**Background**

A purchasing body for technical colleges and public laboratories buys robot arms by yearly tender. It needs a seven-axis collaborative robot arm for bench-top cells where students and staff work within reach of it. The seventh axis lets the elbow move round fixtures while the tool stays still. Grippers come from many suppliers, and colleges have only simple hand tools.

**Goals**

- Carry 3.5 kg, centred up to 50 mm beyond the tool face.
- Reach 700 mm from the base axis with the tool pointing down at bench level.
- Turn every joint at 180°/s; the base, upper-arm, forearm and tool roll axes turn ±360°.
- Repeat a position within 0.1 mm.
- Hold its pose when power is cut, and know its pose when switched on again.
- Let a college reset a lost joint zero with simple tools.
- Fold into a locker space 700 mm high, 350 mm deep and 250 mm wide.

**Constraints**

- 1,000 arms a year; a middle-priced product.
- Mass at most 16 kg, so that one person can set it on the bench.
- Existing control box: 24 V DC, 200 W in typical work and 500 W at most, with a separate stop-switched 24 V line and RS-485. Its leads end in M12 plugs, L-coded for power and A-coded for signals.
- Bench: five M5 threads on a 110 mm circle, 60° apart with the sixth place free, and two 5 mm pins on that circle, 90° either side of the free place.
- Tool face to ISO 9409-1-50-4-M6, with a 12-pin M12 socket for power, signals and data.
- Indoor use, wiped clean; no cables outside the arm.
- ISO 10218-1 and ISO/TS 15066 apply.
- The maker is a light-alloy foundry and machine shop. It lays no fibre composites, and assembles by hand at benches.

## Design

**What the payload asks of each joint**

The worst case is the arm stretched level. The load then lies 0.81 m from the shoulder axis: 34 N × 0.81 m = 28 N m. The arm beyond the shoulder, an estimated 8.2 kg centred 0.40 m out, adds 32 N m. J2 must therefore hold 60 N m. The same sum gives about 35 N m at J3 with the forearm out sideways, 29 N m at J4 and 6.6 N m at J6. J1 is vertical and carries no gravity torque, but its bearing takes the 60 N m as a tilting moment.

**1. An elbow that is offset, so that the arm folds**

An elbow with both links on one line is simpler, but the forearm then can't fold down against the upper arm. I offset the elbow by 52.5 mm from the upper arm's axis and by 77.5 mm from the forearm's. Folded, the axes lie 130 mm apart. The column and forearm need 46.5 + 42 = 88.5 mm, so they pass with 41.5 mm between them.

The links measure 298 mm from shoulder to elbow and 351 mm from elbow to wrist. With the tool down at bench level they reach 626 mm, and the wrist's 76 mm offset brings that to 702 mm.

**2. A complete drive in every joint**

Motors in the base with belts would lighten the arm, but the belts would have to cross three axes that turn ±360°. Each joint instead has an outer-rotor motor, a 100:1 strain wave gear, a brake and an encoder round one hollow axis. At 180°/s the motor runs at 3,000 rpm.

Three sizes cover seven joints. The motor column is (motor torque − seal drag) × 100 × 0.7.

| Joint | Needs | Motor gives | Gear, average / peak | Brake at the joint |
|---|---|---|---|---|
| J2 (J1 alike) | 60 N m | 62.3 | 64 / 107 | 130 |
| J3 (J4, J5 alike) | 35 N m | 37.1 | 51 / 70 | 62 |
| J6 (J7 alike) | 6.6 N m | 7.7 | 7.7 / 19 | 30 |

The next smaller gear fails in both larger sizes: 51 N m against 60 at J2, and 7.7 against 35 at J3. J5 needs far less than it has. It keeps the medium drive so that it shares board, band and link seats with J4, which costs mass.

**3. Short drives inside slim barrels**

A crossed roller bearing carries each output, because one 8 mm wide ring takes tilt and thrust both ways. It measures 50 × 66 mm in J1 to J5 and 25 × 41 mm in J6 and J7. In the 84 mm barrels the flexspline reaches forward through the bearing, which shortens the drive.

In J2 the flexspline is held by eight M5 screws on a 24 mm circle. On greasy steel, at 0.1 friction, they hold 8 × 9 kN × 0.1 × 12 mm = 86 N m, less than the gear's 107 N m peak. A diamond-coated shim brings friction to 0.4 and the grip to about 345 N m.

**4. One hollow casting for each link**

Tubes with bolted ends would add joints and crevices, and couldn't follow the crank over the base without further pieces. Each link is one A356 casting with a 3.5 mm wall. Strength doesn't set that wall: 60 N m in the thinnest medium neck, 82.4 mm outside and 77 mm inside, gives about 4.6 MPa; even trebled at the screw holes, that is far below cast A356-T6's fatigue strength of some 60 MPa.

**5. Link seats that close on the drives**

Clamping flanges would stand out from the skin. Radial countersunk M3 screws join link and drive instead, ten a row in the large size, eight in the medium and six in the small. Their uneven spacing lets a link go on only one way. The J7 drive, whose barrel has no band, is held in the wrist by six axial M2.5 screws.

The torque passes by friction, so play matters. For J1 to J5 the links' bores are H7 and the drives h6, drawn 0.01 mm under. In J1 to J6 hardened 3 mm pins, pressed into the drives, stand in slots of the links and carry what friction doesn't. The slots are open at the link's mouth, so a link still slides off. Five sprung aluminium bands hide the screws; at J1 the base's skirt does.

**6. One bus through the middle**

Separate motor leads would put eighteen phase wires through J1. A servo board in every joint cuts that to ten wires in all, inside an acetal tube of 8 mm bore. Each lead is tied on the joint's axis, so that it twists there and doesn't rub on the tube's lip. Beyond the four ±360° joints it lies in a loose coil.

The motor rail carries 16.2 A continuously and 19 A in a fast lift; seven brakes take 1.75 A. The peak is 20.75 A × 24 V = 498 W, and the controller must keep the joints' sum within it. Brakes and gate drivers hang on the stop-switched line, which no motor can feed.

Motors feed power back in a stop. Two 3.9 Ω resistors in parallel on the base cover burn 28.2² / 1.95 = 408 W, but only briefly: each is rated 140 W steady. A stop's energy must be worked out against their 25 J each in 0.1 s.

**7. A pose that survives switching off**

The encoder ring on each motor is absolute within a turn. A counter, kept awake by a cell in the base, adds the turns. Two capacitors on each servo board bridge a cell change. A second encoder on each output would see gear errors, but adds a ring and a reader to seven joints; I leave it out.

For a lost count, a 3 mm key drops into matching notches under the bands. J1 and J7 take a 3 mm pin.

**Making, at 1,000 arms and 7,000 drives a year**

- **Links and base:** gravity die casting round sand cores, which high-pressure injection would wash away. The mouths are machined after heat treatment.
- **Casings, retainers, seal plates, stator supports:** turned from 6061-T6.
- **Output flanges:** turned from 7075-T6.
- **Shafts, clamp discs, brake hubs:** turned from C45. The shaft's seal track is hardened and ground.
- **Rotor cups:** turned from free-cutting steel, which carries the magnets' flux.
- **Tool flange:** turned from 6061-T6, then milled.
- **Bands:** laser-cut 7075-T6 strip, 0.8 mm thick, rolled.
- **Lead anchors:** moulded in polycarbonate.
- **Bought:** gears, motors, brakes, bearings, seals, encoder rings, connectors.

**Assembly and service**

1. Build each drive on the bench, from output bearing to servo board. Press the link pins in before the gear is fitted. Press the wave generator and the cable tube's bearing on aside, so that no other bearing takes the force.
2. Build the arm from the wrist toward the base, so that every board is in the open when its lead is plugged. Plug housings go on after threading.
3. Slide each link over its drive, drive the radial screws and spring the band on.
4. Fit the tool flange with its board and socket.
5. Lower the arm into the base, and screw J1 from below.
6. Plug the base board and close the cover.
7. Set the zeros at the notches, then calibrate.

For service a band springs off, and each lead from joint to joint is long enough for the next drive to be drawn out and unplugged.

**Check against the brief**

- **Reach 700 mm:** met, 702 mm at bench level, but only with the elbow fully straight.
- **Payload 3.5 kg:** to be tested. J2 works at 96% of its rating. Its 60 N m lies above the gear's nominal 52 N m at 2,000 rpm, and J3 and J6 lie above theirs too, so unbroken work at full reach shortens gear life.
- **Hard stops:** a weak spot. At greatest play the friction in a large link seat gives way at an estimated 69 N m, below the gear's 107 N m peak. Alone it would leave only 69 − 60 = 9 N m to brake with when the full load is lowered at full stretch. Four pins in each large seat therefore carry the brake's 130 N m: 130 / 0.041 / 4 = 793 N each, or about 106 MPa on the slot's side, where the casting yields above 150. Scaled by screws and radius, a medium seat slips at about 49 N m and a small one at 30 at best, against brakes of 62 and 30. They have three pins and two, with 566 N and 500 N on each. The pins' 0.02 mm of play still lets each large seat shift by 0.34 mm at 700 mm, and J2, which has two, by 0.7 mm. The zeros of J1 to J6 and a taught point are therefore checked after such a stop. The pins share the load evenly, and a link slides on, only if pins and slots lie true to each other within 0.01 mm; this is to be tested. As a pinned seat no longer slips before the gear is overloaded, the gear's limit for single shocks must be checked against the same torque. Gear losses can raise it to 130 / 0.7 = 186 N m, and the slots to 151 MPa, so longer pins must be worked out.
- **180°/s:** to be tested at full load.
- **±360° rolls:** the range is there; the leads' twisting life is to be tested. In the folded pose the controller must keep the links apart.
- **Elbow round fixtures:** the seventh axis leaves it free to move, except at full stretch; how far is to be worked out.
- **0.1 mm:** to be tested. At 700 mm it is 29 arc seconds, and the gear decides it only while the link seats hold, as nothing measures the output. Above 69 N m in J1 and J2, or 49 N m in J3 to J5, the seats can shift, J2's by 0.7 mm, a miss: the controller must keep each joint below that, or the seats must grip harder.
- **Holding without power:** met, with 130, 62 and 30 N m of brake against 60, 35 and 6.6.
- **Pose at switch-on:** met while the cell lasts and no link seat has slipped. At 0.1 mA an ampere-hour lasts 10,000 hours; the cell's capacity isn't set yet. One cell serves all seven counters, and changing it means taking the arm off the bench; the two pins bring it back to its place.
- **Zero reset:** met, with a key and a pin; which whole turn a ±360° joint is in comes from its controller's memory.
- **Folded size:** met, about 602 × 306 × 223 mm in 700 × 350 × 250.
- **Mass:** met, about 13.7 kg of 16, to be weighed.
- **Power:** to be tested. The controller must hold the peak to 498 W, which leaves only 2 W, and typical work to 200 W.
- **Bench, control box and tool interfaces; no outside cables:** met, but for the tool face's fits: five screw and two pin holes on 110 mm; L- and A-coded M12; four M6 on 50 mm and a 12-pin M12; all leads inside. Its H7 and h8 fits must still be added to the model.
- **Wiping clean:** to be tested, as the 1 mm seams between the links are open at the skin.
- **ISO 10218-1, ISO/TS 15066:** to be tested. Contact is sensed from motor current; whether that reaches the PL d, category 3, of ISO 10218-1:2011 must be worked out. J4 stops at 0°, as the folding gap, 41.5 mm there, would be much less at −6°; it still needs a pinch assessment. The controller must let the forearm come within 120 mm of the column, or its wrist end within 120 mm of the upper arm, the gap that ISO 13854 asks for an arm, only slowly and while a button is held; neither rule nor button is in the model yet. Speed and squeezing force are to be worked out to ISO/TS 15066, and normal work close to the column or with the elbow nearly folded is lost.
- **Middle price:** not costed.

design.py (build123d, millimetres) builds the pieces and their assembly, and ends with product, the parts list, where each made piece names the folder of its shop programs. Part 1 of 3:

FILE: design.py
"""Seven-axis collaborative arm: 700 mm reach, 3.5 kg payload, 24 V. It stands in its folded zero pose and faces -x."""

import math
from collections import defaultdict, namedtuple
from functools import cache

from build123d import *


# ---------------------------------------------------------------- axes
SHOULDER_HEIGHT, UPPER_ARM, ELBOW_OFFSET, FOREARM_OFFSET, FOREARM, WRIST_OFFSET, TOOL_DROP = 267, 293, 52.5, 77.5, 342.5, 76, 97
BENCH, BASE_TOP = 5, 155  # the bench's top lies above z = 0 by the length that the foot screws reach into it; the J1 seam above the bench
SHOULDER_AT = Vector(0, 0, BENCH + SHOULDER_HEIGHT)
ELBOW_AT = SHOULDER_AT + (-ELBOW_OFFSET, 0, UPPER_ARM)
WRIST_AT = ELBOW_AT + (-FOREARM_OFFSET, 0, -FOREARM)
ELBOW_LEAN = 42  # the elbow's side plate, forward of straight down
PAYLOAD, SPEED, RATIO, EFFICIENCY = 3.5, 180, 100, 0.7

# ---------------------------------------------------------------- sizes common to all joints; z runs from the moving seam into the link that holds the drive
SEAM, WALL, BAND_SHEET, BAND_END = 1, 3.5, 0.8, 41.5
# A band is rolled 4 mm smaller than its seat, and drawn only BAND_GRIP into it
BAND_SLIT, BAND_GRIP, BAND_SHORT, ARCH_PLAY = 0.4, 0.3, 0.2, 0.6
RIM, SPIGOT_END, RETAINER_FRONT, NECK_END, NECK_SCREWS, SEAT_END = 9, 9.5, 10, 14, 28, 40
PLAY, SLIP, GLUE, PRESS, LEAD_IN, STOCK = 0.03, 0.08, 0.05, 0.03, 0.5, 1.5  # on the diameter: pilots, slip fits, bond lines, press fits; chamfer; machining stock
SNUG = 0.01  # on the diameter: the drives of J1 to J5 in their links, whose bores the radial screws close on them
CLAMP_DISC, CLAMP_LIP, RELIEF = 3, 2.5, 0.4  # the last is the play where nothing locates
# Crossed roller rings are sold up to 0.12 narrow. Each gets the shim (SHIM and up, in steps of 0.02) that makes it stand NIP proud of its seat; the seats are g5 and H7, as thin rings ask.
# The shim lies on the clamp's side, where the face is flat all over; the ring's own chamfer clears the turning tool's radius in the seat's corner.
SHIM, SHIM_WIDTH, NIP, ROLLER_EDGE = 0.3, 2, 0.03, 0.5
ROLLER_FRONT = NECK_END + SHIM
# With its band off, a joint is at zero when a flat key drops into the notches of both spigot and retainer; J1 and J7 take a pin through the skirt.
ZERO_KEY, ZERO_DEPTH, ZERO_LENGTH, ZERO_PIN_AT = 3, 2, 5, 6.2
SEAL_RIM, SEAL_GAP, O_SQUEEZE, O_GROOVE = 2, 0.5, 0.25, 1.4  # the seal plate's rim, and its gap to what turns; an O-ring's squeeze and its groove's width, in cords
SHAFT_FLANGE, SHAFT_FLAT, HUB_ROUND, SET_SCREW_AT, SET_SCREW, SET_SCREW_ANGLES = 3, 0.3, 8.5, 5, 4, (0, 90)
CUP_WEB, MAGNET, AIR_GAP, END_TURN, SUPPORT, SUPPORT_PILOT = 2, 2, 0.5, 3, 4, 1.5
BRAKE, BRAKE_EAR, BRAKE_DISC, WAVE_WASHER, PILLAR, BOARD = 14, 2, (10, 12), 0.8, 18, 1.6
WAVE_FREE = 1.4  # the wave washer still presses when narrow bearings and their end play have opened its gap
# The encoder ring has the two tracks of the iC-MU: 32 pole pairs outside and 31 inside.
POLE, POLE_PAIRS, TRACK_STEP, SENSOR, SENSOR_GAP = 1.28, 32, 3.6, 0.9, 0.4
MASTER_TRACK = 2 * POLE * POLE_PAIRS / math.pi
RING, RING_BORE, RING_CARRIER, RING_MAGNET = 29, 15, 1.4, 0.8
HEAT_PAD, HEAT_PAD_AT = (16, 10, 4.5), (2, -22)  # it bulges when squeezed, and stays clear of the encoder ring
PILLAR_ANGLES, EAR_ANGLES, MOTOR_LEAD, BRAKE_LEAD, LEAD_SLOT = (90, 210, 330), (0, 120, 240), 315, 15, 6
TIE_HOLE, TIE_SPAN, INLET_TIE = 2.8, 8, 14
# The bus headers are Molex Nano-Fit 105314: how far each is turned, and where its pin nearest the board's middle line then lies. The outlet's plug draws out past the lead anchor.
BUS_HEADERS, BUS_PITCH, PEG, PEG_AHEAD = {"in": (0, -18, 13.2), "out": (-35, -25.5, -5.5)}, 2.5, 1.7, 9.68
ANCHOR_SEAT, ANCHOR_FLAT, ANCHOR_PLAY, ANCHOR_BORE, ANCHOR_RIM, ANCHOR_LIP, ANCHOR_POST, ANCHOR_HEIGHT, TUBE_GAP = 11, 4.5, 0.2, 5.5, 13, 1.2, 4, 5.4, 1
PITCH = {2.5: 0.45, 3: 0.5, 4: 0.7, 5: 0.8, 6: 1, 12: 1, 14: 1, 16: 1.5}
CLEARANCE = {2.5: 2.9, 3: 3.4, 4: 4.5, 5: 5.5}
SINK, SUNK = 2.24, 0.2  # head of an ISO 10642 screw in thread diameters, and how far it lies under the face


def spaced(count, first=0):
    return [first + 360 * k / count for k in range(count)]


class Drive:
    """One size of joint drive. Round sizes are diameters; the levels along the axis follow from the parts, front to back."""

    def __init__(self, **sizes):
        vars(self).update(sizes)
        self.neck, self.spigot = self.barrel - 2 * BAND_SHEET, self.barrel - 4
        self.roller_back = ROLLER_FRONT + self.roller[2]
        self.floor = NECK_END - self.nested if self.nested else self.roller_back + SHIM  # a nested flexspline reaches forward through the bearing
        self.disc_back = self.floor + CLAMP_DISC
        self.boss_front = self.disc_back + self.friction_shim
        self.gear_back = self.boss_front + self.cup_length
        self.gear_front = self.gear_back - self.gear_width
        self.plate_back = self.gear_back + SEAL_GAP + self.shaft_seal[2]
        self.cup_seat = self.plate_back + SEAL_GAP + SHAFT_FLANGE
        self.web_front = self.gear_back + SEAL_RIM + 3.7  # clear of the gear screws' heads
        self.web_back = self.web_front + CUP_WEB
        self.post_front = self.cup_seat + CUP_WEB + 3  # clear of the rotor screws' heads
        self.stack_front = self.web_back + 1 + END_TURN
        self.stack_back = self.stack_front + self.stack
        self.support_front = self.stack_back + END_TURN + 0.8
        self.casing_back = self.support_front + SUPPORT_PILOT
        self.back = self.support_front + SUPPORT
        self.board_at = self.back + PILLAR
        self.tube_end = self.board_at - TUBE_GAP
        self.ring_at = self.board_at - SENSOR - SENSOR_GAP - RING_MAGNET - RING_CARRIER
        self.hub_front, self.hub_back = self.back + WAVE_WASHER, self.ring_at + RING_CARRIER - 0.1
        self.tube_seat = self.hub_back - 0.3 - self.tube_ball[2]
        self.shaft_end = self.tube_seat - 0.5
        self.rotor = self.gear - 1
        self.magnet_seat = self.rotor - 2 * self.back_iron  # the cup's wall carries half a pole's flux, with 1.25 T in the air gap
        self.cup_floor, self.stator = self.magnet_seat - MAGNET, self.magnet_seat - 2 * (MAGNET + AIR_GAP)
        self.shaft, self.tube = self.ball[0], self.tube_ball[0]
        self.hub_bore, self.tube_stub, self.square, self.ring_seat = self.shaft - 0.5, self.tube - 0.5, self.shaft + 3, self.shaft + 2
        self.cup_circle, self.shaft_flange, self.cup_boss = self.shaft + 7.5, self.shaft + 12, self.post + 1.5
        self.bus_span = (self.bus_pins / 2 - 1) * BUS_PITCH
        self.retainer_circle, self.back_circle = (self.roller[1] + self.seat) / 2, (self.gear + self.casing) / 2
        # gear_torques: nominal at a steady 2000 rpm, permissible average, repeated peak. A joint gives the lesser of what its gear bears and what its motor has left behind the seal.
        self.rated, self.peak = (min(gear, math.floor(10 * (motor - self.seal_drag) * RATIO * EFFICIENCY) / 10) for gear, motor in zip(self.gear_torques[1:], self.motor))


# The link screws stand unevenly: a link goes on one way only, and no screw points at its neighbour's barrel.
# All screws are set in threadlocker, which also seals those of the grease room; the circular spline is bedded in flange sealant. Neither is drawn
# The flexspline's screws are of class 12.9. On a diamond friction shim (0.4 at least, in grease) the large boss holds 345 N m and the medium one 175.
# The motors are wound for under 20 V of back-EMF at full speed.
BIG_CORE = dict(roller=(50, 66, 8), seal=(55, 62, 4), ball=(15, 24, 5), ball_name="6802", tube_ball=(10, 15, 4), tube_ball_name="6700", shaft_seal=(18, 24, 3), post=28,
                seat_play=SNUG, friction_shim=0.15, wave_strip=0.25, board=64, board_circles=(55, 62), bus_pins=10, core="large")
LARGE = Drive(
    name="large", barrel=93, casing=82, seat=82, nested=0, dish=5, size=20, cup_kind="long", gear=70, gear_circle=62, gear_screws=(12, 16), gear_width=7.5, cup=51, cup_length=29,
    boss=(16, 32, 3), boss_screws=(8, 5, 16, 24), disc_screws=(12, 42), retainer_screws=(12, 3), o_ring=(54, 1), back_screw=3, link_angles=(30, 60, 90, 125, 150, 210, 235, 270, 300, 330), pin_angles=(0, 107, 180, 285),
    gear_torques=(52, 64, 107), motor=(0.91, 1.9, 14.5), stack=19, back_iron=3, zero_angle=252, seal_drag=0.02, brake=56, brake_torque=1.3, pillar_circle=BIG_CORE["board_circles"][1], **BIG_CORE)
MEDIUM = Drive(
    name="medium", barrel=84, casing=73, seat=76, nested=2, dish=0, size=17, cup_kind="long", gear=60, gear_circle=54, gear_screws=(12, 14), gear_width=6.5, cup=44, cup_length=26.5,
    boss=(12, 27, 3), boss_screws=(8, 4, 12, 19.5), disc_screws=(12, 36), retainer_screws=(12, 2.5), o_ring=(46, 1), back_screw=3, link_angles=(0, 30, 60, 120, 150, 180, 240, 300), pin_angles=(90, 270, 330),
    gear_torques=(31, 51, 70), motor=(0.55, 1.2, 8.8), stack=18, back_iron=3, zero_angle=210, seal_drag=0.02, brake=48, brake_torque=0.62, pillar_circle=BIG_CORE["board_circles"][0], **BIG_CORE)
SMALL = Drive(
    name="small", barrel=74, casing=60, seat=60, nested=0, dish=5, size=14, cup_kind="flat", gear=50, gear_circle=44, gear_screws=(6, 12), gear_width=4.5, cup=36, cup_length=11,
    boss=(11, 23, 2), boss_screws=(6, 3, 10, 17), disc_screws=(0, 0), retainer_screws=(6, 3), o_ring=(37.5, 0.8), back_screw=2.5, link_angles=(30, 60, 120, 150, 180, 330), pin_angles=(0, 240),
    gear_torques=(5.4, 7.7, 19), motor=(0.125, 0.37, 2), stack=10.5, back_iron=2.5, zero_angle=165, seal_drag=0.014, brake=38, brake_torque=0.3, pillar_circle=45,
    roller=(25, 41, 8), seal=(30, 37, 4), ball=(12, 21, 5), ball_name="6801", tube_ball=(8, 12, 3.5), tube_ball_name="MR128", shaft_seal=(15, 21, 3), post=24,
    seat_play=SLIP, friction_shim=0, wave_strip=0.2, board=58, board_circles=(45, 45), bus_pins=6, core="small")
MOUNT_ANGLES, SUPPORT_ANGLES = spaced(8, 30), spaced(4, 15)
WRIST_CIRCLE, TOOL_CIRCLE, J7_TURN = 65.2, 50, -60
DOWEL, DOWEL_LENGTH, DOWEL_CIRCLE, DOWEL_ANGLE = 3, 8, 54.4, 95  # between the J7 output and the tool flange
DOWEL_SLOT, DOWEL_SLOT_DEPTH = (DOWEL + 0.5, DOWEL + 0.02), DOWEL_LENGTH / 2 + 0.5
PIN_SEAT, PIN_SLOT = 5.2, DOWEL + 0.02  # the same dowels lock the links to the drives of J1 to J6: their depth in the drive, and the width of the links' slots


def polar(d, angle, z=0):
    """The point at that angle on a circle of diameter d."""
    return Vector(d / 2 * math.cos(math.radians(angle)), d / 2 * math.sin(math.radians(angle)), z)


# Each joint's frame lies in its seam; its x points to the side from which the bus lead arrives.
BASE_TURN = 120
Axis7 = namedtuple("Axis7", "name drive on moves frame axis range")
JOINTS = J1, J2, J3, J4, J5, J6, J7 = (
    Axis7("J1 base", LARGE, "base", "shoulder", Plane((0, 0, BENCH + BASE_TOP), polar(2, BASE_TURN - 90), (0, 0, -1)), (0, 0, 1), (-360, 360)),
    Axis7("J2 shoulder", LARGE, "shoulder", "crank", Plane(SHOULDER_AT + (0, -75, 0), (0, 0, -1), (0, 1, 0)), (0, -1, 0), (-117, 116)),
    Axis7("J3 arm roll", MEDIUM, "crank", "upper arm", Plane(ELBOW_AT + (ELBOW_OFFSET, 0, -100), (0, -1, 0), (0, 0, -1)), (0, 0, 1), (-360, 360)),
    Axis7("J4 elbow", MEDIUM, "upper arm", "elbow", Plane(ELBOW_AT + (0, 67, 0), Vector(1, 0, 0).rotate(Axis.Y, ELBOW_LEAN), (0, -1, 0)), (0, 1, 0), (0, 225)),
    Axis7("J5 forearm roll", MEDIUM, "elbow", "forearm", Plane(WRIST_AT + (0, 0, 173.5), (0, 1, 0), (0, 0, 1)), (0, 0, -1), (-360, 360)),
    Axis7("J6 wrist pitch", SMALL, "forearm", "wrist", Plane(WRIST_AT + (0, -18, 0), (0, 0, 1), (0, 1, 0)), (0, -1, 0), (-97, 180)),
    Axis7("J7 tool roll", SMALL, "wrist", "tool", Plane(WRIST_AT + (-WRIST_OFFSET, 0, -69.5), polar(2, J7_TURN), (0, 0, 1)), (0, 0, -1), (-360, 360)))

# ---------------------------------------------------------------- base, wrist and tool flange
FOOT, FOOT_HEIGHT, FOOT_BLEND, FOOT_CIRCLE, FOOT_ANGLES = 126, 7, 1.5, 110, spaced(6)[1:]
FOOT_DOWEL, FOOT_DOWEL_DEPTH, FOOT_DOWEL_ANGLES = 5, 4, (90, 270)  # for two pins in the bench, on which the arm finds its place again
LEDGE_BORE, LEDGE, COVER, COVER_SHEET, COVER_RECESS, COVER_CIRCLE = 68, 6, 100, 3, 3.3, 87.5
SOCKET_HEIGHT, SOCKET_FACE, SOCKET_SHANK, BASE_SOCKETS = 24, 90, 7, {"Power socket": (-18, 16), "Signal socket": (18, 12)}  # angle and thread
BASE_BOARD, BASE_BOARD_CIRCLE, STANDOFF, STANDOFF_SHANK = 79, 70, 12, 4.2
# Two braking resistors (TO-247) and the thermal fuse between them lie on the base cover; their legs are bent up through the base board, in one row.
Flat = namedtuple("Flat", "wide long thick pitch leg leg_hole reach")
RESISTOR, RESISTOR_HOLE, CUT_OUT = Flat(16, 21, 5, 10.9, (1.2, 0.6), 1.5, 5), 19.9, Flat(8.3, 7.5, 3.4, 5.08, (0.7, 0.7), 1.1, 10)
CUT_OUT_AT, RESISTOR_STEP = (-6.5, -2), 14
RESISTORS_AT = [(CUT_OUT_AT[0] + side * RESISTOR_STEP, CUT_OUT_AT[1]) for side in (-1, 1)]
CELL_AT, CELL_HOLES = (-22, 17), (10.4, 27.4)  # the cell holder's plus pin, and its fixing holes from there
CREASE, CRANK_NECK, CRANK_RISE, SADDLE = 49, 22, 110.5, 95  # the J3 sleeve's length and its machined seat; the crank's upper barrel above J2, and the arch that clears it
SADDLE_LEVEL = J3.frame.origin.Z - SHOULDER_AT.Z - CRANK_RISE
WRIST_TOP, WRIST_EDGE, CHEEK_BLEND, WRIST_SEAM = 32, 10, 3, 40
TOOL_FACE = WRIST_AT.Z - TOOL_DROP - J7.frame.origin.Z
TOOL_BOSS, TOOL_RECESS, TOOL_STEP, TOOL_THREAD, TOOL_DOWEL = 63, 31.5, 6, 10, 6  # ISO 9409-1-50-4-M6
TOOL_WINDOW, TOOL_WINDOW_DEPTH = (17, 6.5, 2.5, 23), 1  # length, width, corner, radius
TOOL_POCKET, TOOL_FLOOR, TOOL_POST, TOOL_CORNER, TOOL_PILOT, TOOL_GRIP = 53, -19.5, 10, 4.2, 3, 4
TOOL_SOCKET_AT, TOOL_SOCKET_FACE, TOOL_SOCKET, TOOL_SHANK = -11, 72, 14, 8
TOOL_BOARD, TOOL_BOARD_CIRCLE, TOOL_PILLAR, TOOL_TIE = 50, 41, 5, (0, 4)


# ---------------------------------------------------------------- skins of the links
def leaning(x, z, lean, rows):
    """Rows (belly y, u, back y, u, width, fullness of belly and back) in a plane through x, z that leans about y; u is the height in that plane."""
    s, c = math.sin(math.radians(lean)), math.cos(math.radians(lean))
    return [(x - s * u0, y0, z + c * u0, x - s * u1, y1, z + c * u1, width, lean, n0, n1) for y0, u0, y1, u1, width, n0, n1 in rows]


# A row is a section of a link: belly x, y, z, back x, y, z, width, lean, fullness of belly and back (2 is an ellipse). The first and last rows hold the machining stock.
SHOULDER_ROWS = leaning(0, 0, 0, [
    (-46.5, -123, 46.5, -123, 93, 2, 2), (-46.5, -113, 46.5, -112, 93, 2, 2), (-46.5, -102, 46.5, -97, 93, 2, 2), (-46.5, -86, 46.5, -73, 93, 2, 2),
    (-36, -68, 50, -43, 93, 2.6, 2), (-24, -55, 60, -13, 93, 2.7, 2.1), (-20, -49, 61, 15, 94, 2.2, 2.1), (-21, -46.5, 42, 44, 93, 2, 2),
    (-25, -46.5, 12, 48, 93, 2, 2), (-30, -46.5, -14, 46.5, 93, 2, 2), (-38, -46.5, -34, 46.5, 93, 2, 2), (-50, -46.5, -50, 46.5, 93, 2, 2),
    (-62.5, -46.5, -62.5, 46.5, 93, 2, 2)])
CRANK_ROWS = leaning(0, 0, 0, [
    (-64, 46.5, -64, -46.5, 93, 2, 2), (-71, 46.5, -73, -46.5, 93, 2, 2), (-76, 46.5, -86, -46.5, 93, 2, 2), (-78, 46.5, -107, -46.5, 93, 2, 2),
    (-79, 47.5, -118, -25, 92, 2.1, 2.1), (-80, 50, -120, 13, 90, 2.2, 2.2), (-80, 54, -120, 58, 88, 2.3, 2.3), (-79, 59, -120, 101, 89, 2.2, 2.3),
    (-76, 62, -115, 137, 92, 2.1, 2.3), (-68, 63, -95, 158, 93, 2, 2.1), (-50, 63, -69, 157, 93, 2, 2), (-22, 63, -52, 157, 93, 2, 2),
    (12, 62, -44, 156.5, 93, 2, 2.1), (38, 69, -42, 156.5, 90, 2, 2.2), (42, 104, -42, 157.5, 84, 2, 2), (42, 138, -42, 160, 84, 2, 2),
    (42, 163, -42, 168, 84, 2, 2), (42, 180.5, -42, 180.5, 84, 2, 2)])
UPPER_ARM_ROWS = [
    *leaning(ELBOW_OFFSET, 0, 0, [(42, -111, -42, -111, 84, 2, 2), (42, -101, -42, -101, 84, 2, 2), (42, -90, -42, -90, 84, 2, 2)]),
    (51, 41, -72, 50.5, -43, -71.5, 83, 10, 2, 2.1), (44, 26, -53, 40.5, -47.5, -41, 82, 30, 2.2, 2.1), (35, 6, -36, 20, -53.5, -10, 81.5, 43, 2.3, 2.1),
    *leaning(2, 2, 45, [(-3, -45, -58, 11, 81, 2.3, 2.1)]),
    *leaning(0, 0, 45, [
        (-5, -42.5, -55, 35, 81, 2.1, 2), (-1, -42, -37, 44, 83, 2, 2), (8, -42, -11, 43.5, 84, 2, 2), (19, -42, 11, 42, 84, 2, 2),
        (30, -42, 28, 42, 84, 2, 2), (42, -42, 42, 42, 84, 2, 2), (54.5, -42, 54.5, 42, 84, 2, 2)])]
ELBOW_ROWS = [
    *leaning(0, 0, -ELBOW_LEAN, [
        (56, -42, 56, 42, 84, 2, 2), (64, -42, 65, 42, 84, 2, 2), (71, -42, 76, 42, 84, 2, 2), (75, -42, 93, 42, 84, 2, 2),
        (77, -44, 102, 24, 84, 2.1, 2.1), (77, -49, 103, -14, 83, 2.3, 2.3), (77, -57, 103, -57, 82, 2.4, 2.4), (77, -66, 103, -101, 83, 2.3, 2.3),
        (74, -72, 102, -139, 84, 2.1, 2.1), (67, -73, 91, -157, 84, 2, 2)]),
    *leaning(-FOREARM_OFFSET, -85, -28, [(52, 42, 68, -42, 84, 2, 2)]),
    *leaning(-FOREARM_OFFSET, -85, -8, [(28, 42, 53, -42, 84, 2, 2)]),
    *leaning(-FOREARM_OFFSET, -85, 0, [
        (-6, 42, 45, -42, 84, 2, 2), (-38, 38, 42, -42, 84, 2, 2), (-42, 10, 42, -42, 84, 2, 2), (-42, -22, 42, -44, 84, 2, 2),
        (-42, -50, 42, -54, 84, 2, 2), (-42, -71.5, 42, -71.5, 84, 2, 2)])]
FOREARM_ROWS = leaning(0, 0, 0, [
    (-42, 184.5, 42, 184.5, 84, 2, 2), (-42, 174, 42, 174, 84, 2, 2), (-42, 162, 42, 163, 84, 2, 2), (-42, 137, 42, 146, 84, 2, 2),
    (-14, 123, 48, 127, 83, 2.1, 2), (27, 110, 64, 106, 78, 2.2, 2.3), (51, 85, 77, 79, 73, 2.4, 2.4), (57, 58, 84, 47, 73, 2.5, 2.5),
    (57, 43, 84, 10, 74, 2.4, 2.6), (56, 37.5, 84, -26, 74, 2.1, 2.4), (52, 37, 78, -37, 74, 2, 2), (43, 37, 53, -37, 74, 2, 2),
    (28, 37, 30, -37, 74, 2, 2), (12, 37, 12, -37, 74, 2, 2), (-5.5, 37, -5.5, -37, 74, 2, 2)])
CHEEK_ROWS = [
    *leaning(0, 0, 90, [(-18.5, 37, -18.5, -37, 74, 2, 2), (-20, 37, -28, -37, 74, 2, 2), (-21, 37, -47, -37, 74, 2, 2)]),
    (-38, -21.5, 0, 25, -55, 2, 73, 90, 2.1, 2.2), (-41, -20.5, 0, -3, -52, 3, 70, 90, 2.3, 2.4), (-49, -15, 3, -33, -46, 5, 60, 90, 2.5, 2.6),
    (-63, -11, 8, -60, -40, 9, 46, 90, 2.6, 3.3), (-78, -10, 11, -82, -34.5, 11, 36, 90, 2.6, 3.3)]
CHEEK_ROOM_ROWS = [
    *leaning(0, 0, 90, [(-18, 33.5, -18, -33.5, 67, 2, 2), (-21, 33.5, -27, -33.5, 67, 2, 2), (-24, 33.5, -45, -33.5, 67, 2, 2)]),
    (-36, -25.5, 0, 23.5, -51.5, 2, 66, 90, 2.1, 2.2), (-42, -24.5, 0, -3, -48.5, 3, 60, 90, 2.2, 2.3), (-51, -18.5, 3, -32.5, -42.5, 5, 51, 90, 2.4, 2.5),
    (-63.5, -14.5, 8, -59.5, -36.5, 9, 38.5, 90, 2.6, 3.2), (-78, -13.5, 11, -81, -31, 11, 28.5, 90, 2.6, 3.2)]

Link = namedtuple("Link", "origin rows hangs_on holds collar_ends")
LINKS = {
    "Shoulder": Link(SHOULDER_AT, SHOULDER_ROWS, J1, J2, (-13, 47)), "Crank": Link(SHOULDER_AT, CRANK_ROWS, J2, J3, (-4, 38)),
    "Upper arm": Link(ELBOW_AT, UPPER_ARM_ROWS, J3, J4, (-13, 47)), "Elbow": Link(ELBOW_AT, ELBOW_ROWS, J4, J5, (-4.5, 41)),
    "Forearm": Link(WRIST_AT, FOREARM_ROWS, J5, J6, (-13, 47)), "Wrist": Link(WRIST_AT, CHEEK_ROWS, J6, J7, (-4, 47))}


def mouths(name):
    """The frames of a link's two joints, in the link's own coordinates."""
    link = LINKS[name]
    return [Plane(j.frame.origin - link.origin, j.frame.x_dir, j.frame.z_dir) for j in (link.hangs_on, link.holds)]


def skin_point(rows, t, a):
    """The skin at row t (any fraction) and angle a round the section. The rows steer it as the poles of a cubic B-spline."""
    poles = [[2 * p - q for p, q in zip(rows[0], rows[1])], *rows, [2 * p - q for p, q in zip(rows[-1], rows[-2])]]
    k = min(int(t), len(rows) - 2)
    f = t - k
    weights = ((1 - f) ** 3, 3 * f ** 3 - 6 * f * f + 4, -3 * f ** 3 + 3 * f * f + 3 * f + 1, f ** 3)
    row = [sum(w * v for w, v in zip(weights, column)) / 6 for column in zip(*poles[k:k + 4])]
    belly, back, width, lean = Vector(row[:3]), Vector(row[3:6]), row[6], math.radians(row[7])
    c, s = -math.cos(a), math.sin(a)
    n = row[9 if s > 0 else 8]
    full = (abs(c) ** n + abs(s) ** n) ** (-1 / n) / 2
    return (belly + back) / 2 + (back - belly) * (full * s) + Vector(math.cos(lean), 0, math.sin(lean)) * (width * full * c)


def skin(rows, wall=0):
    """The solid lofted through the rows; with wall, the room inside it."""
    step, last = 1e-4, len(rows) - 1

    def normal(t, a):
        p = skin_point(rows, t, a)
        return (skin_point(rows, t + step, a) - p).cross(skin_point(rows, t, a + step) - p).normalized()

    def across(t, a):
        return (skin_point(rows, t, a + math.pi) - skin_point(rows, t, a)).normalized()

    def point(t, a):
        p = skin_point(rows, t, a)
        return p + (across(t, a) * wall if t in (0, last) else normal(t, a) * inward) if wall else p

    inward = math.copysign(wall, normal(0, 0).dot(across(0, 0)))
    sections = [[point(i / 8, j % 64 * math.tau / 64) for j in range(65)] for i in range(8 * last + 1)]
    side = Face.make_surface_from_array_of_points(sections, tol=0.02, min_deg=3, max_deg=3)
    return Solid(Shell([side, *(Face(Wire([end])) for end in side.edges() if (end @ 0 - end @ 1).length < step)]))


# ---------------------------------------------------------------- turned sections and holes
def broken(section):
    """A half section of (diameter, z) or (diameter, z, chamfer) corners, as (radius, z) points with the chamfers cut."""
    corners, points = [Vector(c[0] / 2, c[1]) for c in section], []
    for k, (corner, at) in enumerate(zip(section, corners)):
        sides = (corners[k - 1], corners[(k + 1) % len(corners)])
        points += [at + (side - at).normalized() * corner[2] for side in sides] if len(corner) > 2 else [at]
    return [(p.X, p.Y) for p in points]


def half(section, frame=Plane.XY):
    """The face of a half section, to be revolved about the frame's z."""
    return Face(Wire.make_polygon([frame.from_local_coords((r, 0, z)) for r, z in broken(section)]))


def turned(section, frame=Plane.XY):
    return Solid.revolve(half(section, frame), 360, Axis(frame.origin, frame.z_dir))


def sleeve(bore, outside, z0, z1, edge=0):
    return [(d, z, edge) if edge and d else (d, z) for d, z in ((bore, z0), (outside, z0), (outside, z1), (bore, z1))]


Bore = namedtuple("Bore", "at way d depth through tap thread sink ream", defaults=(True, 0, 0, 0, False))


def on_face(circle, z, angles, way):
    return [(polar(circle, a, z), Vector(0, 0, way)) for a in angles]


def on_rim(d, z, angles):
    return [(polar(d, a, z), -polar(2, a)) for a in angles]


def plain(spots, d, depth, through=True):
    return [Bore(at, way, d, depth, through) for at, way in spots]


def sunk(spots, depth, m=3):
    return [Bore(at, way, CLEARANCE[m], depth, sink=round(SINK * m + 2 * SUNK, 2)) for at, way in spots]


def reamed(spots, d, depth, through=True):
    return [Bore(at, way, d, depth, through, ream=True) for at, way in spots]


def tapped(spots, m, thread, through=False):
    return [Bore(at, way, m - PITCH[m], thread + (0 if through else 3 * PITCH[m]), through, m, thread) for at, way in spots]


def drill(holes, frame=Plane.XY):
    """Cuts the holes in the part that is being built."""
    cutters = []
    for h in holes:
        mouth = [(h.tap, 0), (h.tap, h.thread), (h.d, h.thread)] if h.tap else [(h.sink, 0), (h.d, (h.sink - h.d) / 2)] if h.sink else [(h.d, 0)]
        section = list(dict.fromkeys([(0, 0), *mouth, (h.d, h.depth), (0, h.depth)]))
        cutters.append(turned(section, Plane(h.at, z_dir=h.way)).moved(frame.location))
    add(cutters, mode=Mode.SUBTRACT)


def zero_notch(d, plane):
    with BuildSketch(plane) as notch:
        with PolarLocations(d.spigot / 2, 1, d.zero_angle):
            SlotOverall(2 * ZERO_DEPTH, ZERO_KEY)
    return notch.sketch


def zero_pin_hole(d, outside, depth, through=True):
    return reamed(on_rim(outside, ZERO_PIN_AT, [d.zero_angle]), ZERO_KEY, depth, through)


def output_flange_section(d):
    nose, shoulder, recess = d.boss_front + d.boss[2], (NECK_END if d.nested else ROLLER_FRONT) + NIP, d.roller[0] + RELIEF
    seat = [(recess, shoulder), (recess, d.floor)] if d.nested else [(d.roller[0], shoulder), (d.roller[0], d.floor, 0.3)]
    dish = [(d.casing - 24, d.dish), (d.casing - 24, 0, LEAD_IN)] if d.dish else []
    return [(d.tube_stub, d.dish, 2), *dish, (d.casing - d.seat_play, 0, LEAD_IN), (d.casing - d.seat_play, RIM, 0.3), (d.seal[0], RIM), (d.seal[0], shoulder, LEAD_IN),
            *seat, (d.boss[0] - PLAY, d.floor), (d.boss[0] - PLAY, nose, 0.3), (d.tube_stub, nose)]


def disc_spots(d, z):
    """The screws near the clamp disc's rim carry the joint's tilting moment."""
    count, circle = d.disc_screws
    return on_face(circle, z, spaced(count, 15), -1)


def retainer_spots(d, z):
    return on_face(d.retainer_circle, z, spaced(d.retainer_screws[0], 45), 1)


def output_flange_holes(d):
    count, m, length, circle = d.boss_screws
    holes = tapped(on_rim(d.casing, RIM / 2, d.link_angles), 3, 8) + tapped(on_face(circle, d.floor, spaced(count), -1), m, length - CLAMP_DISC - d.boss[2] + 1.5) + tapped(disc_spots(d, d.floor), 3, 6.2)
    holes += reamed(on_rim(d.casing, RIM / 2, d.pin_angles), DOWEL, PIN_SEAT + 0.3, through=False)
    if d is SMALL:
        holes += tapped(on_face(TOOL_CIRCLE, 0, spaced(4, 15), 1), 2.5, RIM, through=True)
        holes += zero_pin_hole(d, d.casing, ZERO_KEY, through=False)
    return holes


def dowel_slot():
    """The rim centres the tool flange, so the dowel only clocks it, in a radial slot whose floor keeps it in."""
    with BuildSketch() as slot:
        with PolarLocations(DOWEL_CIRCLE / 2, 1, DOWEL_ANGLE):
            SlotOverall(*DOWEL_SLOT)
    return slot.sketch


def make_output_flange(d):
    with BuildPart() as flange:
        revolve(half(output_flange_section(d)))
        if d is SMALL:
            extrude(dowel_slot(), DOWEL_SLOT_DEPTH, mode=Mode.SUBTRACT)
        drill(output_flange_holes(d))
    return flange.part


def retainer_section(d):
    return sleeve(d.seal[1], d.spigot, RETAINER_FRONT, NECK_END, 0.3)


def retainer_holes(d):
    thick = NECK_END - RETAINER_FRONT
    holes = sunk(retainer_spots(d, RETAINER_FRONT), thick, d.retainer_screws[1])
    return holes + (plain(on_face(WRIST_CIRCLE, RETAINER_FRONT, spaced(6, 15), 1), 2.7, thick) if d is SMALL else [])


def make_retainer(d):
    with BuildPart() as retainer:
        revolve(half(retainer_section(d)))
        extrude(zero_notch(d, Plane.XY.offset(RETAINER_FRONT)), ZERO_DEPTH, mode=Mode.SUBTRACT)
        drill(retainer_holes(d))
    return retainer.part


def casing_section(d):
    waist, outside, relieved = max(d.cup + 3, 0 if d.nested else d.seal[0] + 1), d.seat - d.seat_play, d.casing - RELIEF
    shoulder, pocket = d.roller_back - NIP, d.roller_back + 0.7 + (CLAMP_LIP if d.nested else 0)
    return [(d.roller[1], NECK_END, 0.3), (outside, NECK_END, 0.3), (outside, SEAT_END), (relieved, SEAT_END + 1), (relieved, d.casing_back, 0.3), (d.gear, d.casing_back, 0.3), (d.gear, d.gear_front),
            (waist, d.gear_front), (waist, pocket), (d.roller[1] - 5, pocket), (d.roller[1] - 5, shoulder), (d.roller[1], shoulder)]


def casing_holes(d):
    count, length = d.gear_screws
    holes = tapped(retainer_spots(d, NECK_END), d.retainer_screws[1], 7) + tapped(on_rim(d.seat, NECK_SCREWS, d.link_angles), 3, 8 if d.nested else 6.5)
    holes += tapped(on_face(d.gear_circle, d.gear_front, spaced(count, 15), -1), 3, length - SEAL_RIM - d.gear_width + 0.8)
    holes += reamed(on_rim(d.seat, NECK_SCREWS, d.pin_angles), DOWEL, PIN_SEAT + 0.3, through=False)
    return holes + tapped(on_face(d.back_circle, d.casing_back, SUPPORT_ANGLES + (MOUNT_ANGLES if d is LARGE else []), -1), d.back_screw, 8.5)


def make_casing(d):
    with BuildPart() as casing:
        revolve(half(casing_section(d)))
        drill(casing_holes(d))
    return casing.part


def clamp_disc_section(d):
    """Flat, or a cup that carries the bearing round a nested flexspline."""
    if d.nested:
        seat, shoulder, lip, inside = d.roller[0], d.roller_back, d.roller_back + CLAMP_LIP, d.cup + 1.5
        return [(d.boss[0], d.floor, 0.3), (seat, d.floor, LEAD_IN), (seat, shoulder), (d.seal[0], shoulder), (d.seal[0], lip, 0.3), (inside, lip, 0.3), (inside, d.disc_back), (d.boss[0], d.disc_back, 0.3)]
    return sleeve(d.boss[0], d.seal[0], d.floor, d.disc_back, 0.3)


def clamp_disc_holes(d):
    count, m, _, circle = d.boss_screws
    return plain(on_face(circle, d.disc_back, spaced(count), -1), CLEARANCE[m], CLAMP_DISC) + sunk(disc_spots(d, d.disc_back), CLAMP_DISC)


def make_clamp_disc(d):
    with BuildPart() as disc:
        revolve(half(clamp_disc_section(d)))
        drill(clamp_disc_holes(d))
    return disc.part


def seal_plate_section(d):
    z, recess, step = d.gear_back, d.cup + 0.6, d.gear_circle - 6
    return [(d.shaft_seal[1], z + SEAL_GAP), (recess, z + SEAL_GAP), (recess, z), (d.gear - SLIP, z, 0.3), (d.gear - SLIP, z + SEAL_RIM), (step, z + SEAL_RIM), (step, d.plate_back, 0.3), (d.shaft_seal[1], d.plate_back, 0.3)]


def o_ring_groove(d):
    """Bore, outside and depth. The ring is laid in with grease, and hugs the inner wall."""
    bore, cord = d.o_ring
    return bore, bore + 2 * O_GROOVE * cord, (1 - O_SQUEEZE) * cord


def seal_plate_holes(d):
    return plain(on_face(d.gear_circle, d.gear_back, spaced(d.gear_screws[0], 15), 1), 3.2, SEAL_RIM)


def make_seal_plate(d):
    bore, outside, depth = o_ring_groove(d)
    with BuildPart() as plate:
        revolve(half(seal_plate_section(d)))
        revolve(half(sleeve(bore, outside, d.gear_back, d.gear_back + depth)), mode=Mode.SUBTRACT)
        drill(seal_plate_holes(d))
    return plate.part


def rotor_cup_section(d, channel=True):
    """The motor's back iron. A recess in its web centres it on the shaft's flange; a channel in its floor clears the stator's end turns."""
    inside, rim, bore, boss = d.magnet_seat, d.stack_back + 0.5, d.shaft + 2 + RELIEF, d.cup_seat + CUP_WEB
    floor = [(d.cup_floor, d.web_back), (d.cup_boss, d.web_back), (d.cup_boss, boss)] if channel else [(d.cup_floor, boss)]
    return [(bore, d.cup_seat), (d.shaft_flange, d.cup_seat), (d.shaft_flange, d.web_front, 0.3), (d.rotor, d.web_front, LEAD_IN), (d.rotor, rim, 0.3), (inside, rim, 0.3),
            (inside, d.stack_front), (d.cup_floor, d.stack_front), *floor, (bore, boss)]


def cup_spots(d, z):
    return on_face(d.cup_circle, z, spaced(4, 45), -1)


def rotor_cup_holes(d):
    return plain(cup_spots(d, d.cup_seat + CUP_WEB), 2.7, CUP_WEB)


def make_rotor_cup(d):
    with BuildPart() as cup:
        revolve(half(rotor_cup_section(d)))
        drill(rotor_cup_holes(d))
    return cup.part


def motor_shaft_section(d, stock=0):
    """From the front: the cam's seat, the hardened track of the seal, the rotor's flange, two journals and the brake hub's seat.
    The front bearing is pressed on while the flange rests on the seal plate; the rear one slides on in retaining compound, which sets while the wave washer preloads both."""
    bore, collar, flange, flange_front = d.tube + 1, d.shaft + 2, d.shaft_flange - PLAY, d.cup_seat - SHAFT_FLANGE
    seat, track, journal, sliding, tail = d.shaft + PRESS + stock, d.shaft_seal[0] + stock, d.shaft + 0.01 + stock, d.shaft + (0.01 + stock if stock else -0.02), d.hub_bore - 0.02 + stock
    return [(bore, d.gear_front), (seat, d.gear_front, LEAD_IN), (seat, d.gear_back), (track, d.gear_back, LEAD_IN), (track, d.plate_back), (track + 2 * SEAL_GAP, flange_front), (flange, flange_front), (flange, d.cup_seat, 0.3),
            (collar, d.cup_seat), (collar, d.post_front), (journal, d.post_front), (journal, d.post_front + d.ball[2]),
            (sliding, d.post_front + d.ball[2]), (sliding, d.hub_front), (tail, d.hub_front), (tail, d.shaft_end, LEAD_IN), (bore, d.shaft_end)]


def motor_shaft_holes(d):
    return tapped(on_face(d.cup_circle, d.cup_seat - SHAFT_FLANGE, spaced(4, 45), 1), 2.5, SHAFT_FLANGE, through=True)


def shaft_flats(d):
    """Under the brake hub's set screws: their distance from the axis, and their length from the shaft's end."""
    return d.hub_bore / 2 - SHAFT_FLAT, d.shaft_end - d.hub_front - 2


def make_motor_shaft(d):
    across, length = shaft_flats(d)
    with BuildPart() as shaft:
        revolve(half(motor_shaft_section(d)))
        with BuildSketch(Plane.XY.offset(d.shaft_end)):
            with Locations([Rot(0, 0, a) * Pos(across, 0) for a in SET_SCREW_ANGLES]):
                Rectangle(1, d.shaft / 2, align=(Align.MIN, Align.CENTER))
        extrude(amount=-length, mode=Mode.SUBTRACT)
        drill(motor_shaft_holes(d))
    return shaft.part


def stator_support_section(d):
    _, seat, width = d.ball
    post, pilot, rim = d.post - GLUE, d.gear - PLAY, d.casing - RELIEF
    return [(seat, d.post_front, 0.3), (post, d.post_front, 0.3), (post, d.stack_back), (d.post + 2, d.stack_back), (d.post + 2, d.support_front), (pilot, d.support_front, 0.3), (pilot, d.casing_back),
            (rim, d.casing_back), (rim, d.back, 0.3), (seat, d.back, 0.3), (seat, d.back - width), (seat - 2, d.back - width), (seat - 2, d.post_front + width), (seat, d.post_front + width)]


def stator_support_holes(d):
    holes = plain(on_face(d.back_circle, d.back, SUPPORT_ANGLES + (MOUNT_ANGLES if d is LARGE else []), -1), d.back_screw + 0.2, SUPPORT - SUPPORT_PILOT)
    return holes + tapped(on_face(d.pillar_circle, d.back, PILLAR_ANGLES + EAR_ANGLES, -1), 2.5, SUPPORT, through=True)


def lead_slot(d, angle):
    """The open slot in which leads pass a plate or a board."""
    with BuildSketch() as slot:
        with Locations(polar(d.pillar_circle + 10, angle)):
            SlotCenterToCenter(20, LEAD_SLOT, rotation=angle)
    return slot.sketch


def make_stator_support(d):
    with BuildPart() as support:
        revolve(half(stator_support_section(d)))
        extrude(lead_slot(d, MOTOR_LEAD).moved(Pos(0, 0, d.support_front)), SUPPORT, mode=Mode.SUBTRACT)
        drill(stator_support_holes(d))
    return support.part


def brake_hub_section(d):
    corners, pilot, seat = d.square + 4, d.ring_seat - GLUE, d.tube_ball[1] - 0.01
    return [(d.hub_bore, d.hub_front), (corners, d.hub_front, 0.3), (corners, d.ring_at, 1), (pilot, d.ring_at), (pilot, d.hub_back, 0.3), (seat, d.hub_back, 0.3), (seat, d.tube_seat), (d.hub_bore, d.tube_seat)]


def brake_hub_holes(d):
    return tapped(on_rim(d.square + 4, d.back + SET_SCREW_AT, SET_SCREW_ANGLES), 3, SET_SCREW + 0.2, through=True)


def make_brake_hub(d):
    """It slides to the shaft's shoulder, while a mandrel in the shaft's bore holds against the wave washer, and two set screws lock it. The brake goes on over it, and comes off once the encoder ring is warmed off; its square drives the disc."""
    with BuildPart() as hub:
        revolve(half(brake_hub_section(d)))
        with BuildSketch(Plane.XY.offset(d.back + HUB_ROUND)):
            Circle(d.square)
            Rectangle(d.square, d.square, mode=Mode.SUBTRACT)
        extrude(amount=BRAKE, mode=Mode.SUBTRACT)
        drill(brake_hub_holes(d))
    return hub.part


def cable_tube_section(d):
    """Acetal, so that the twisting wires touch no metal."""
    bore, stub, shoulder = d.tube - 2, d.tube_stub + 2 * PRESS, d.boss_front + d.boss[2]
    return [(bore, 7, 0.3), (stub, 7, 0.25), (stub, shoulder), (d.tube, shoulder), (d.tube, d.tube_end, 0.3), (bore, d.tube_end, LEAD_IN)]


def make_cable_tube(d):
    with BuildPart() as tube:
        revolve(half(cable_tube_section(d)))
    return tube.part


def anchor_seat(play=0):
    """The hole in a servo board's middle; its flat keeps the lead anchor from turning."""
    with BuildSketch() as seat:
        Circle((ANCHOR_SEAT - play) / 2)
        with Locations((0, ANCHOR_FLAT - play / 2)):
            Rectangle(ANCHOR_SEAT, ANCHOR_SEAT, align=(Align.CENTER, Align.MIN), mode=Mode.SUBTRACT)
        fillet(seat.vertices().group_by(Axis.Y)[-1], 1.5)
    return seat.sketch


def make_lead_anchor():
    """A bush with a hooked post. The bus lead is tied to it on the joint's axis, so that it only twists there, clear of the turning tube's lip; z = 0 is the board's top."""
    back, on_edge = ANCHOR_FLAT - ANCHOR_PLAY / 2, (Align.CENTER, Align.MIN)
    with BuildPart() as anchor:
        extrude(anchor_seat(ANCHOR_PLAY), -BOARD)
        with BuildSketch():
            Circle(ANCHOR_RIM / 2)
            Rectangle(2 * ANCHOR_RIM, back, align=on_edge, mode=Mode.INTERSECT)
        extrude(amount=ANCHOR_LIP)
        with BuildSketch(Plane.XY.offset(ANCHOR_LIP)):
            Rectangle(ANCHOR_POST, back, align=on_edge)
        extrude(amount=ANCHOR_HEIGHT - 2 * ANCHOR_LIP)
        with BuildSketch(Plane.XY.offset(ANCHOR_HEIGHT)):
            Rectangle(ANCHOR_POST, back + ANCHOR_LIP, align=on_edge)
        extrude(amount=-ANCHOR_LIP)
        revolve(half(anchor_bore()), mode=Mode.SUBTRACT)
        fillet(anchor.faces().sort_by(Axis.Z)[0].inner_wires()[0].edges(), 0.8)
    return anchor.part


def anchor_bore():
    """It opens upward by a degree of draft."""
    return [(0, -BOARD), (ANCHOR_BORE, -BOARD), (ANCHOR_BORE + 2 * (BOARD + ANCHOR_HEIGHT) * math.tan(math.radians(1)), ANCHOR_HEIGHT), (0, ANCHOR_HEIGHT)]


def bus_header(d, which):
    """The frame of a bus header: in the middle of its rear row of pins, with x toward its mouth."""
    turn, x, y = BUS_HEADERS[which]
    return Rot(0, 0, turn) * Pos(x, y + math.copysign(d.bus_span / 2, y))


def inlet_tie(d):
    return INLET_TIE, bus_header(d, "in").position.Y

def servo_board_outline(d):
    """Oblong holes in three lugs let the large board sit on the pillars of two sizes of drive."""
    least, most = d.board_circles
    with BuildSketch() as outline:
        Circle(d.board / 2)
        with Locations([polar(most, a) for a in PILLAR_ANGLES]):
            Circle(2.7)
        if most > least:
            fillet([v for v in outline.vertices() if abs(v.Y) > 1], 2)
        add(anchor_seat(), mode=Mode.SUBTRACT)
        with PolarLocations((least + most) / 4, len(PILLAR_ANGLES), PILLAR_ANGLES[0]):
            if most > least:
                SlotCenterToCenter((most - least) / 2, 2.7, mode=Mode.SUBTRACT)
            else:
                Circle(2.7 / 2, mode=Mode.SUBTRACT)
        with Locations(inlet_tie(d)), GridLocations(0, TIE_SPAN, 1, 2):  # outside the encoder ring; the arriving lead's tie is laid in before the board goes on
            Circle(TIE_HOLE / 2, mode=Mode.SUBTRACT)
        for angle, width in ((MOTOR_LEAD, LEAD_SLOT), (BRAKE_LEAD, 4)):
            with Locations(polar(least + 9, angle)):
                SlotCenterToCenter(10, width, rotation=angle, mode=Mode.SUBTRACT)
    return outline.sketch


def make_servo_board(d):
    with BuildPart() as board:
        extrude(servo_board_outline(d), BOARD)
        with Locations([bus_header(d, which) * Pos(PEG_AHEAD, 0) for which in BUS_HEADERS]), GridLocations(0, d.bus_span, 1, 2):
            Hole(PEG / 2)
    return board.part


def make_ring(bore, outside, width, edge=0):
    with BuildPart() as ring:
        revolve(half(sleeve(bore, outside, 0, width, edge)))
    return ring.part


def raceway(bore, outside, width, play=0):
    """The inner ring's outside, with the groove in which the rolling parts hold it."""
    land = bore + 0.32 * (outside - bore) + play
    return [(land, 0.3), (land, width / 2 - 0.5), (land - 0.8, width / 2), (land, width / 2 + 0.5), (land, width - 0.3)]


def make_inner_ring(bore, outside, width, edge=0.2):
    race = raceway(bore, outside, width)
    face = race[0][0] - 0.4
    with BuildPart() as ring:
        revolve(half([(bore, 0, edge), (face, 0), *race, (face, width), (bore, width, edge)]))
    return ring.part


def make_outer_ring(bore, outside, width, edge=0.2):
    """The outer ring with its rolling parts and shields."""
    land = outside - 0.3 * (outside - bore)
    with BuildPart() as ring:
        revolve(half([(land, 0.3), (land, 0), (outside, 0, edge), (outside, width, edge), (land, width), (land, width - 0.3), *raceway(bore, outside, width, 0.1)[::-1]]))
    return ring.part


def make_lip_seal(bore, outside, width):
    web, lip = width / 4, width - 0.6
    with BuildPart() as seal:
        revolve(half([(bore + 1, 0), (outside, 0), (outside, width, 0.3), (outside - 2, width), (outside - 2, web), (bore + 2.6, web), (bore + 2, lip), (bore + 0.6, lip), (bore, lip - 0.6), (bore, lip - 1.2)]))
    return seal.part


def shim_sizes(d, side):
    bore, outside, _ = d.roller
    return (bore + 0.1, bore + 2 * SHIM_WIDTH, SHIM) if side == "inner" else (outside - 2 * SHIM_WIDTH, outside - 0.1, SHIM)


def make_friction_shim(d):
    """Steel foil with diamond grit in a nickel coat, which keys into the flexspline's boss and the clamp disc."""
    count, m, _, circle = d.boss_screws
    with BuildPart() as shim:
        revolve(half(sleeve(*d.boss[:2], d.disc_back, d.boss_front)))
        drill(plain(on_face(circle, d.disc_back, spaced(count), 1), CLEARANCE[m], d.friction_shim))
    return shim.part


def make_o_ring(d):
    bore, cord = d.o_ring
    with BuildPart() as ring:
        Torus((bore + cord) / 2, cord / 2)
    return ring.part


def make_circular_spline(d):
    with BuildPart() as spline:
        revolve(half(sleeve(d.cup + 0.2, d.gear - 0.02, d.gear_front, d.gear_back, 0.3)))
        drill(plain(on_face(d.gear_circle, d.gear_front, spaced(d.gear_screws[0], 15), 1), CLEARANCE[3], d.gear_width))
    return spline.part


def make_flexspline(d):
    bore, boss, thick = d.boss
    count, m, _, circle = d.boss_screws
    z = d.boss_front
    with BuildPart() as cup:
        revolve(half([(bore, z), (boss, z), (boss, z + 1), (d.cup, z + 1, 0.5), (d.cup, d.gear_back), (d.cup - 1.2, d.gear_back), (d.cup - 1.2, z + 1.6), (boss, z + 1.6), (boss, z + thick), (bore, z + thick)]))
        drill(plain(on_face(circle, z, spaced(count), 1), CLEARANCE[m], thick))
    return cup.part


def make_wave_generator(d):
    """The cam in its thin bearing."""
    rim, z0, z1 = d.cup - 1.3, d.gear_front, d.gear_back
    with BuildPart() as cam:
        revolve(half([(d.shaft, z0), (rim - 8, z0), (rim - 8, z0 + 0.6), (rim - 2, z0 + 0.6), (rim - 2, z0), (rim, z0, 0.3), (rim, z1), (rim - 2, z1), (rim - 2, z1 - 0.6), (rim - 8, z1 - 0.6), (rim - 8, z1), (d.shaft, z1, 0.3)]))
    return cam.part


def make_stator(d):
    """Twelve wound teeth, and the sleeve in which the three phase leads leave."""
    root, tip = d.post / 2 + 1.8, d.stator / 2 - 1.2
    with BuildPart() as stator:
        with BuildSketch(Plane.XY.offset(d.stack_front)):
            Circle(d.stator / 2)
            Circle(tip, mode=Mode.SUBTRACT)
            with PolarLocations(tip, 12):
                Rectangle(4, 2, mode=Mode.SUBTRACT)
            Circle(root)
            Circle(d.post / 2, mode=Mode.SUBTRACT)
        extrude(amount=d.stack)
        with BuildSketch(Plane.XY.offset(d.stack_front - END_TURN)):
            with PolarLocations(0, 12, 15):
                Polygon((root - 0.5, -0.22 * root), (tip, -0.22 * tip), (tip, 0.22 * tip), (root - 0.5, 0.22 * root), align=None)
        extrude(amount=d.stack + 2 * END_TURN)
        with BuildSketch(Plane.XY.offset(d.stack_back + 2)):
            with PolarLocations(tip - 2, 1, MOTOR_LEAD):
                Rectangle(d.pillar_circle / 2 + 4 - tip, 5, align=(Align.MIN, Align.CENTER))
        extrude(amount=d.back - d.stack_back - 2.5)
    return stator.part


def make_rotor_magnets(d):
    outside = d.magnet_seat - GLUE
    with BuildPart() as magnets:
        with BuildSketch(Plane.XY.offset(d.stack_front)):
            Circle(outside / 2)
            Circle(d.stator / 2 + AIR_GAP, mode=Mode.SUBTRACT)
            with PolarLocations(d.stator / 2 + AIR_GAP, 14):
                Rectangle(2.6, 1.2, mode=Mode.SUBTRACT)
        extrude(amount=d.stack)
    return magnets.part


def make_brake(d):
    """Magnet, armature and end plate; its springs clamp the disc when the current is off."""
    bore, (z0, z1) = d.square + 5, BRAKE_DISC
    with BuildPart() as brake:
        revolve(half([(bore, 0), (d.brake, 0), (d.brake, BRAKE, LEAD_IN), (bore, BRAKE), (bore, z1), (d.brake - 6, z1), (d.brake - 6, z0), (bore, z0)]))
        with BuildSketch():
            with PolarLocations(d.pillar_circle / 2 - 2.5, len(EAR_ANGLES), EAR_ANGLES[0]):
                SlotCenterToCenter(5, 5.4)
        extrude(amount=BRAKE_EAR)
        drill(plain(on_face(d.pillar_circle, 0, EAR_ANGLES, 1), CLEARANCE[2.5], BRAKE_EAR))
        with Locations(Pos(polar(d.brake, BRAKE_LEAD, 4)) * Rot(0, 0, BRAKE_LEAD)):
            Box(10, 4, 4)
    return brake.part


def make_brake_disc(d):
    with BuildPart() as disc:
        with BuildSketch(Plane.XY.offset(BRAKE_DISC[0] + 0.1)):
            Circle(d.brake / 2 - 4)
            Rectangle(d.square + 0.1, d.square + 0.1, mode=Mode.SUBTRACT)
        extrude(amount=BRAKE_DISC[1] - BRAKE_DISC[0] - 0.2)
    return disc.part


def make_wave_washer(d):
    """Three waves, at their free height; they spring between the rear bearing and the brake hub."""
    rise = (WAVE_FREE - d.wave_strip) / 2
    with BuildPart() as washer:
        with BuildLine() as rims:
            for rim in (d.shaft + 0.2, d.shaft + 2.8):
                Spline([polar(rim, a, rise * (1 + math.cos(math.radians(3 * a)))) for a in spaced(24)], periodic=True)
        add(Solid.extrude(Face.make_surface_from_curves(*rims.edges()), (0, 0, d.wave_strip)))
    return washer.part


def make_encoder_ring(d):
    """A layer of magnet rubber on a steel carrier."""
    top = RING_CARRIER + RING_MAGNET
    with BuildPart() as ring:
        revolve(half([(d.ring_seat, 0), (RING, 0), (RING, top), (RING_BORE, top), (RING_BORE, RING_CARRIER), (d.ring_seat, RING_CARRIER)]))
    return ring.part


def make_heat_pad():
    """As squeezed between the motor bridge and the brake, through which the heat goes to the casing."""
    with BuildPart() as pad:
        Box(*HEAT_PAD[:2], PILLAR - BRAKE, align=(Align.CENTER, Align.CENTER, Align.MIN))
    return pad.part


def make_pillar(length):
    with BuildPart() as pillar:
        with BuildSketch():
            RegularPolygon(4.5 / 2, 6, major_radius=False)
        extrude(amount=length)
        revolve(half(sleeve(0, 2.5, -SUPPORT, 0)))
        revolve(half(sleeve(0, 2.5, max(length - 6, 0.6), length)), mode=Mode.SUBTRACT)
    return pillar.part


def make_screw(standard, m, length):
    head, high, key = {"ISO4762": {2.5: (4.5, 2.5, 2), 3: (5.5, 3, 2.5), 4: (7, 4, 3), 5: (8.5, 5, 4)}, "ISO7380": {2.5: (4.7, 1.4, 1.5), 3: (5.7, 1.65, 2)}, "ISO10642": {2.5: (SINK * m, 0, 1.5), 3: (SINK * m, 0, 2)}}[standard][m]
    top = {"ISO4762": [(m, 0), (head, 0), (head, high, m / 12)], "ISO7380": [(m, 0), (head, 0), (head, 0.3), (head * 0.75, high * 0.75), (head / 2, high)], "ISO10642": [(m, (m - head) / 2), (head, 0)]}[standard]
    with BuildPart() as screw:
        revolve(half([(0, -length), (m, -length, m / 10), *top, (0, high)]))
        with BuildSketch(Plane.XY.offset(high)):
            RegularPolygon(key / 2, 6, major_radius=False)
        extrude(amount=-0.6 * key, mode=Mode.SUBTRACT)
    return screw.part


def make_set_screw(m, length):
    with BuildPart() as screw:
        revolve(half([(0, -length), (m, -length, 0.12 * m), (m, 0), (0, 0)]))
        with BuildSketch():
            RegularPolygon(m / 4, 6, major_radius=False)
        extrude(amount=-0.4 * m, mode=Mode.SUBTRACT)
    return screw.part


# ---------------------------------------------------------------- links
def spigot_collar(link):
    """As cast, inside the mouth that takes an output flange."""
    d = link.hangs_on.drive
    return [(d.casing - 5, 13), (d.casing - 5, -2.5), (d.barrel - WALL, link.collar_ends[0]), (d.barrel - WALL, 13)]


def neck_collar(link):
    """As cast, inside the mouth that takes a drive's casing."""
    d = link.holds.drive
    return [(d.seat - 2 * STOCK, -2), (d.seat - 2 * STOCK, SEAT_END - 6), (d.barrel - WALL, link.collar_ends[1]), (d.barrel - WALL, -2)]


def spigot_cut(d):
    return [(0, 0), (d.casing, 0), (d.casing, SPIGOT_END, LEAD_IN), (d.spigot, SPIGOT_END), (d.spigot, -SEAM / 2), (d.barrel + 2, -SEAM / 2), (d.barrel + 2, 13), (0, 13)]


def neck_cut(d, length):
    return [(0, SEAT_END + 3), (d.seat, SEAT_END + 3), (d.seat, NECK_END, LEAD_IN), (d.neck, NECK_END), (d.neck, length), (d.barrel + 2, length), (d.barrel + 2, 10), (0, 10)]


def spigot_holes(d):
    return sunk(on_rim(d.spigot, RIM / 2, d.link_angles), (d.spigot - d.casing) / 2 + 0.5)


def neck_holes(d):
    return sunk(on_rim(d.neck, NECK_SCREWS, d.link_angles), (d.neck - d.seat) / 2 + 0.5)


def pin_slots(d, seat, outside, z, mouth, frame):
    """Cutters for the slots of the drive's pins. They are open at the mouth, so that the link slides on and off over the pins."""
    end = mouth + math.copysign(1, mouth - z)
    with BuildSketch(Plane((seat / 2 - 1, 0, (z + end) / 2), (0, 0, 1), (1, 0, 0))) as slot:
        SlotCenterToCenter(abs(end - z), PIN_SLOT)
    cutter = Solid.extrude(slot.sketch.faces()[0], ((outside - seat) / 2 + 2, 0, 0))
    return [cutter.moved(frame.location * Rot(0, 0, a)) for a in d.pin_angles]


def spigot_slots(d, frame):
    return pin_slots(d, d.casing, d.spigot, RIM / 2, SPIGOT_END, frame)


def neck_slots(d, frame):
    return pin_slots(d, d.seat, d.neck, NECK_SCREWS, NECK_END, frame)


@cache
def link_outside(name):
    return skin(LINKS[name].rows)


@cache
def link_room(name):
    link, (spigot, neck) = LINKS[name], mouths(name)
    room = skin(link.rows, WALL).cut(turned(spigot_collar(link), spigot), turned(neck_collar(link), neck))
    return room.cut(sleeve_backing()) if name == "Crank" else room


def make_link(name, neck_length=BAND_END):
    """A hollow skin with a spigot on the output of one drive and a neck round the next; the bands hide both rows of screws."""
    link, (spigot, neck) = LINKS[name], mouths(name)
    with BuildPart() as part:
        add(link_outside(name))
        add(link_room(name), mode=Mode.SUBTRACT)
        add(turned(spigot_cut(link.hangs_on.drive), spigot), mode=Mode.SUBTRACT)
        add(turned(neck_cut(link.holds.drive, neck_length), neck), mode=Mode.SUBTRACT)
        extrude(zero_notch(link.hangs_on.drive, spigot.offset(SPIGOT_END)), -ZERO_LENGTH, mode=Mode.SUBTRACT)
        drill(spigot_holes(link.hangs_on.drive), spigot)
        drill(neck_holes(link.holds.drive), neck)
        add(spigot_slots(link.hangs_on.drive, spigot) + neck_slots(link.holds.drive, neck), mode=Mode.SUBTRACT)
    return part.part


def seat_tolerances():
    """A snug seat is bored to H7, and what goes into it is turned to h6 on its drawn size."""
    bands = defaultdict(list)
    for name, link in LINKS.items():
        for frame, d, bore, z in zip(mouths(name), (link.hangs_on.drive, link.holds.drive), (link.hangs_on.drive.casing, link.holds.drive.seat), (RIM / 2, NECK_SCREWS)):
            if d.seat_play == SNUG:
                bands[name].append({"at": list(frame.from_local_coords((0, 0, z))), "d": bore, "size": "H7"})
    for d in (LARGE, MEDIUM):
        bands[f"Output flange {d.name}"].append({"at": [0, 0, RIM / 2], "d": d.casing - SNUG, "size": "h6"})
        bands[f"Casing {d.name}"].append({"at": [0, 0, NECK_SCREWS], "d": d.seat - SNUG, "size": "h6"})
    return {name: {"features": features} for name, features in bands.items()}


def make_shoulder():
    return make_link("Shoulder")


def saddle(d):
    """The crank's upper barrel, in the frame of J3."""
    return Solid.make_cylinder(d / 2, 60, Plane((0, 0, SADDLE_LEVEL), (0, 0, 1), (1, 0, 0)))
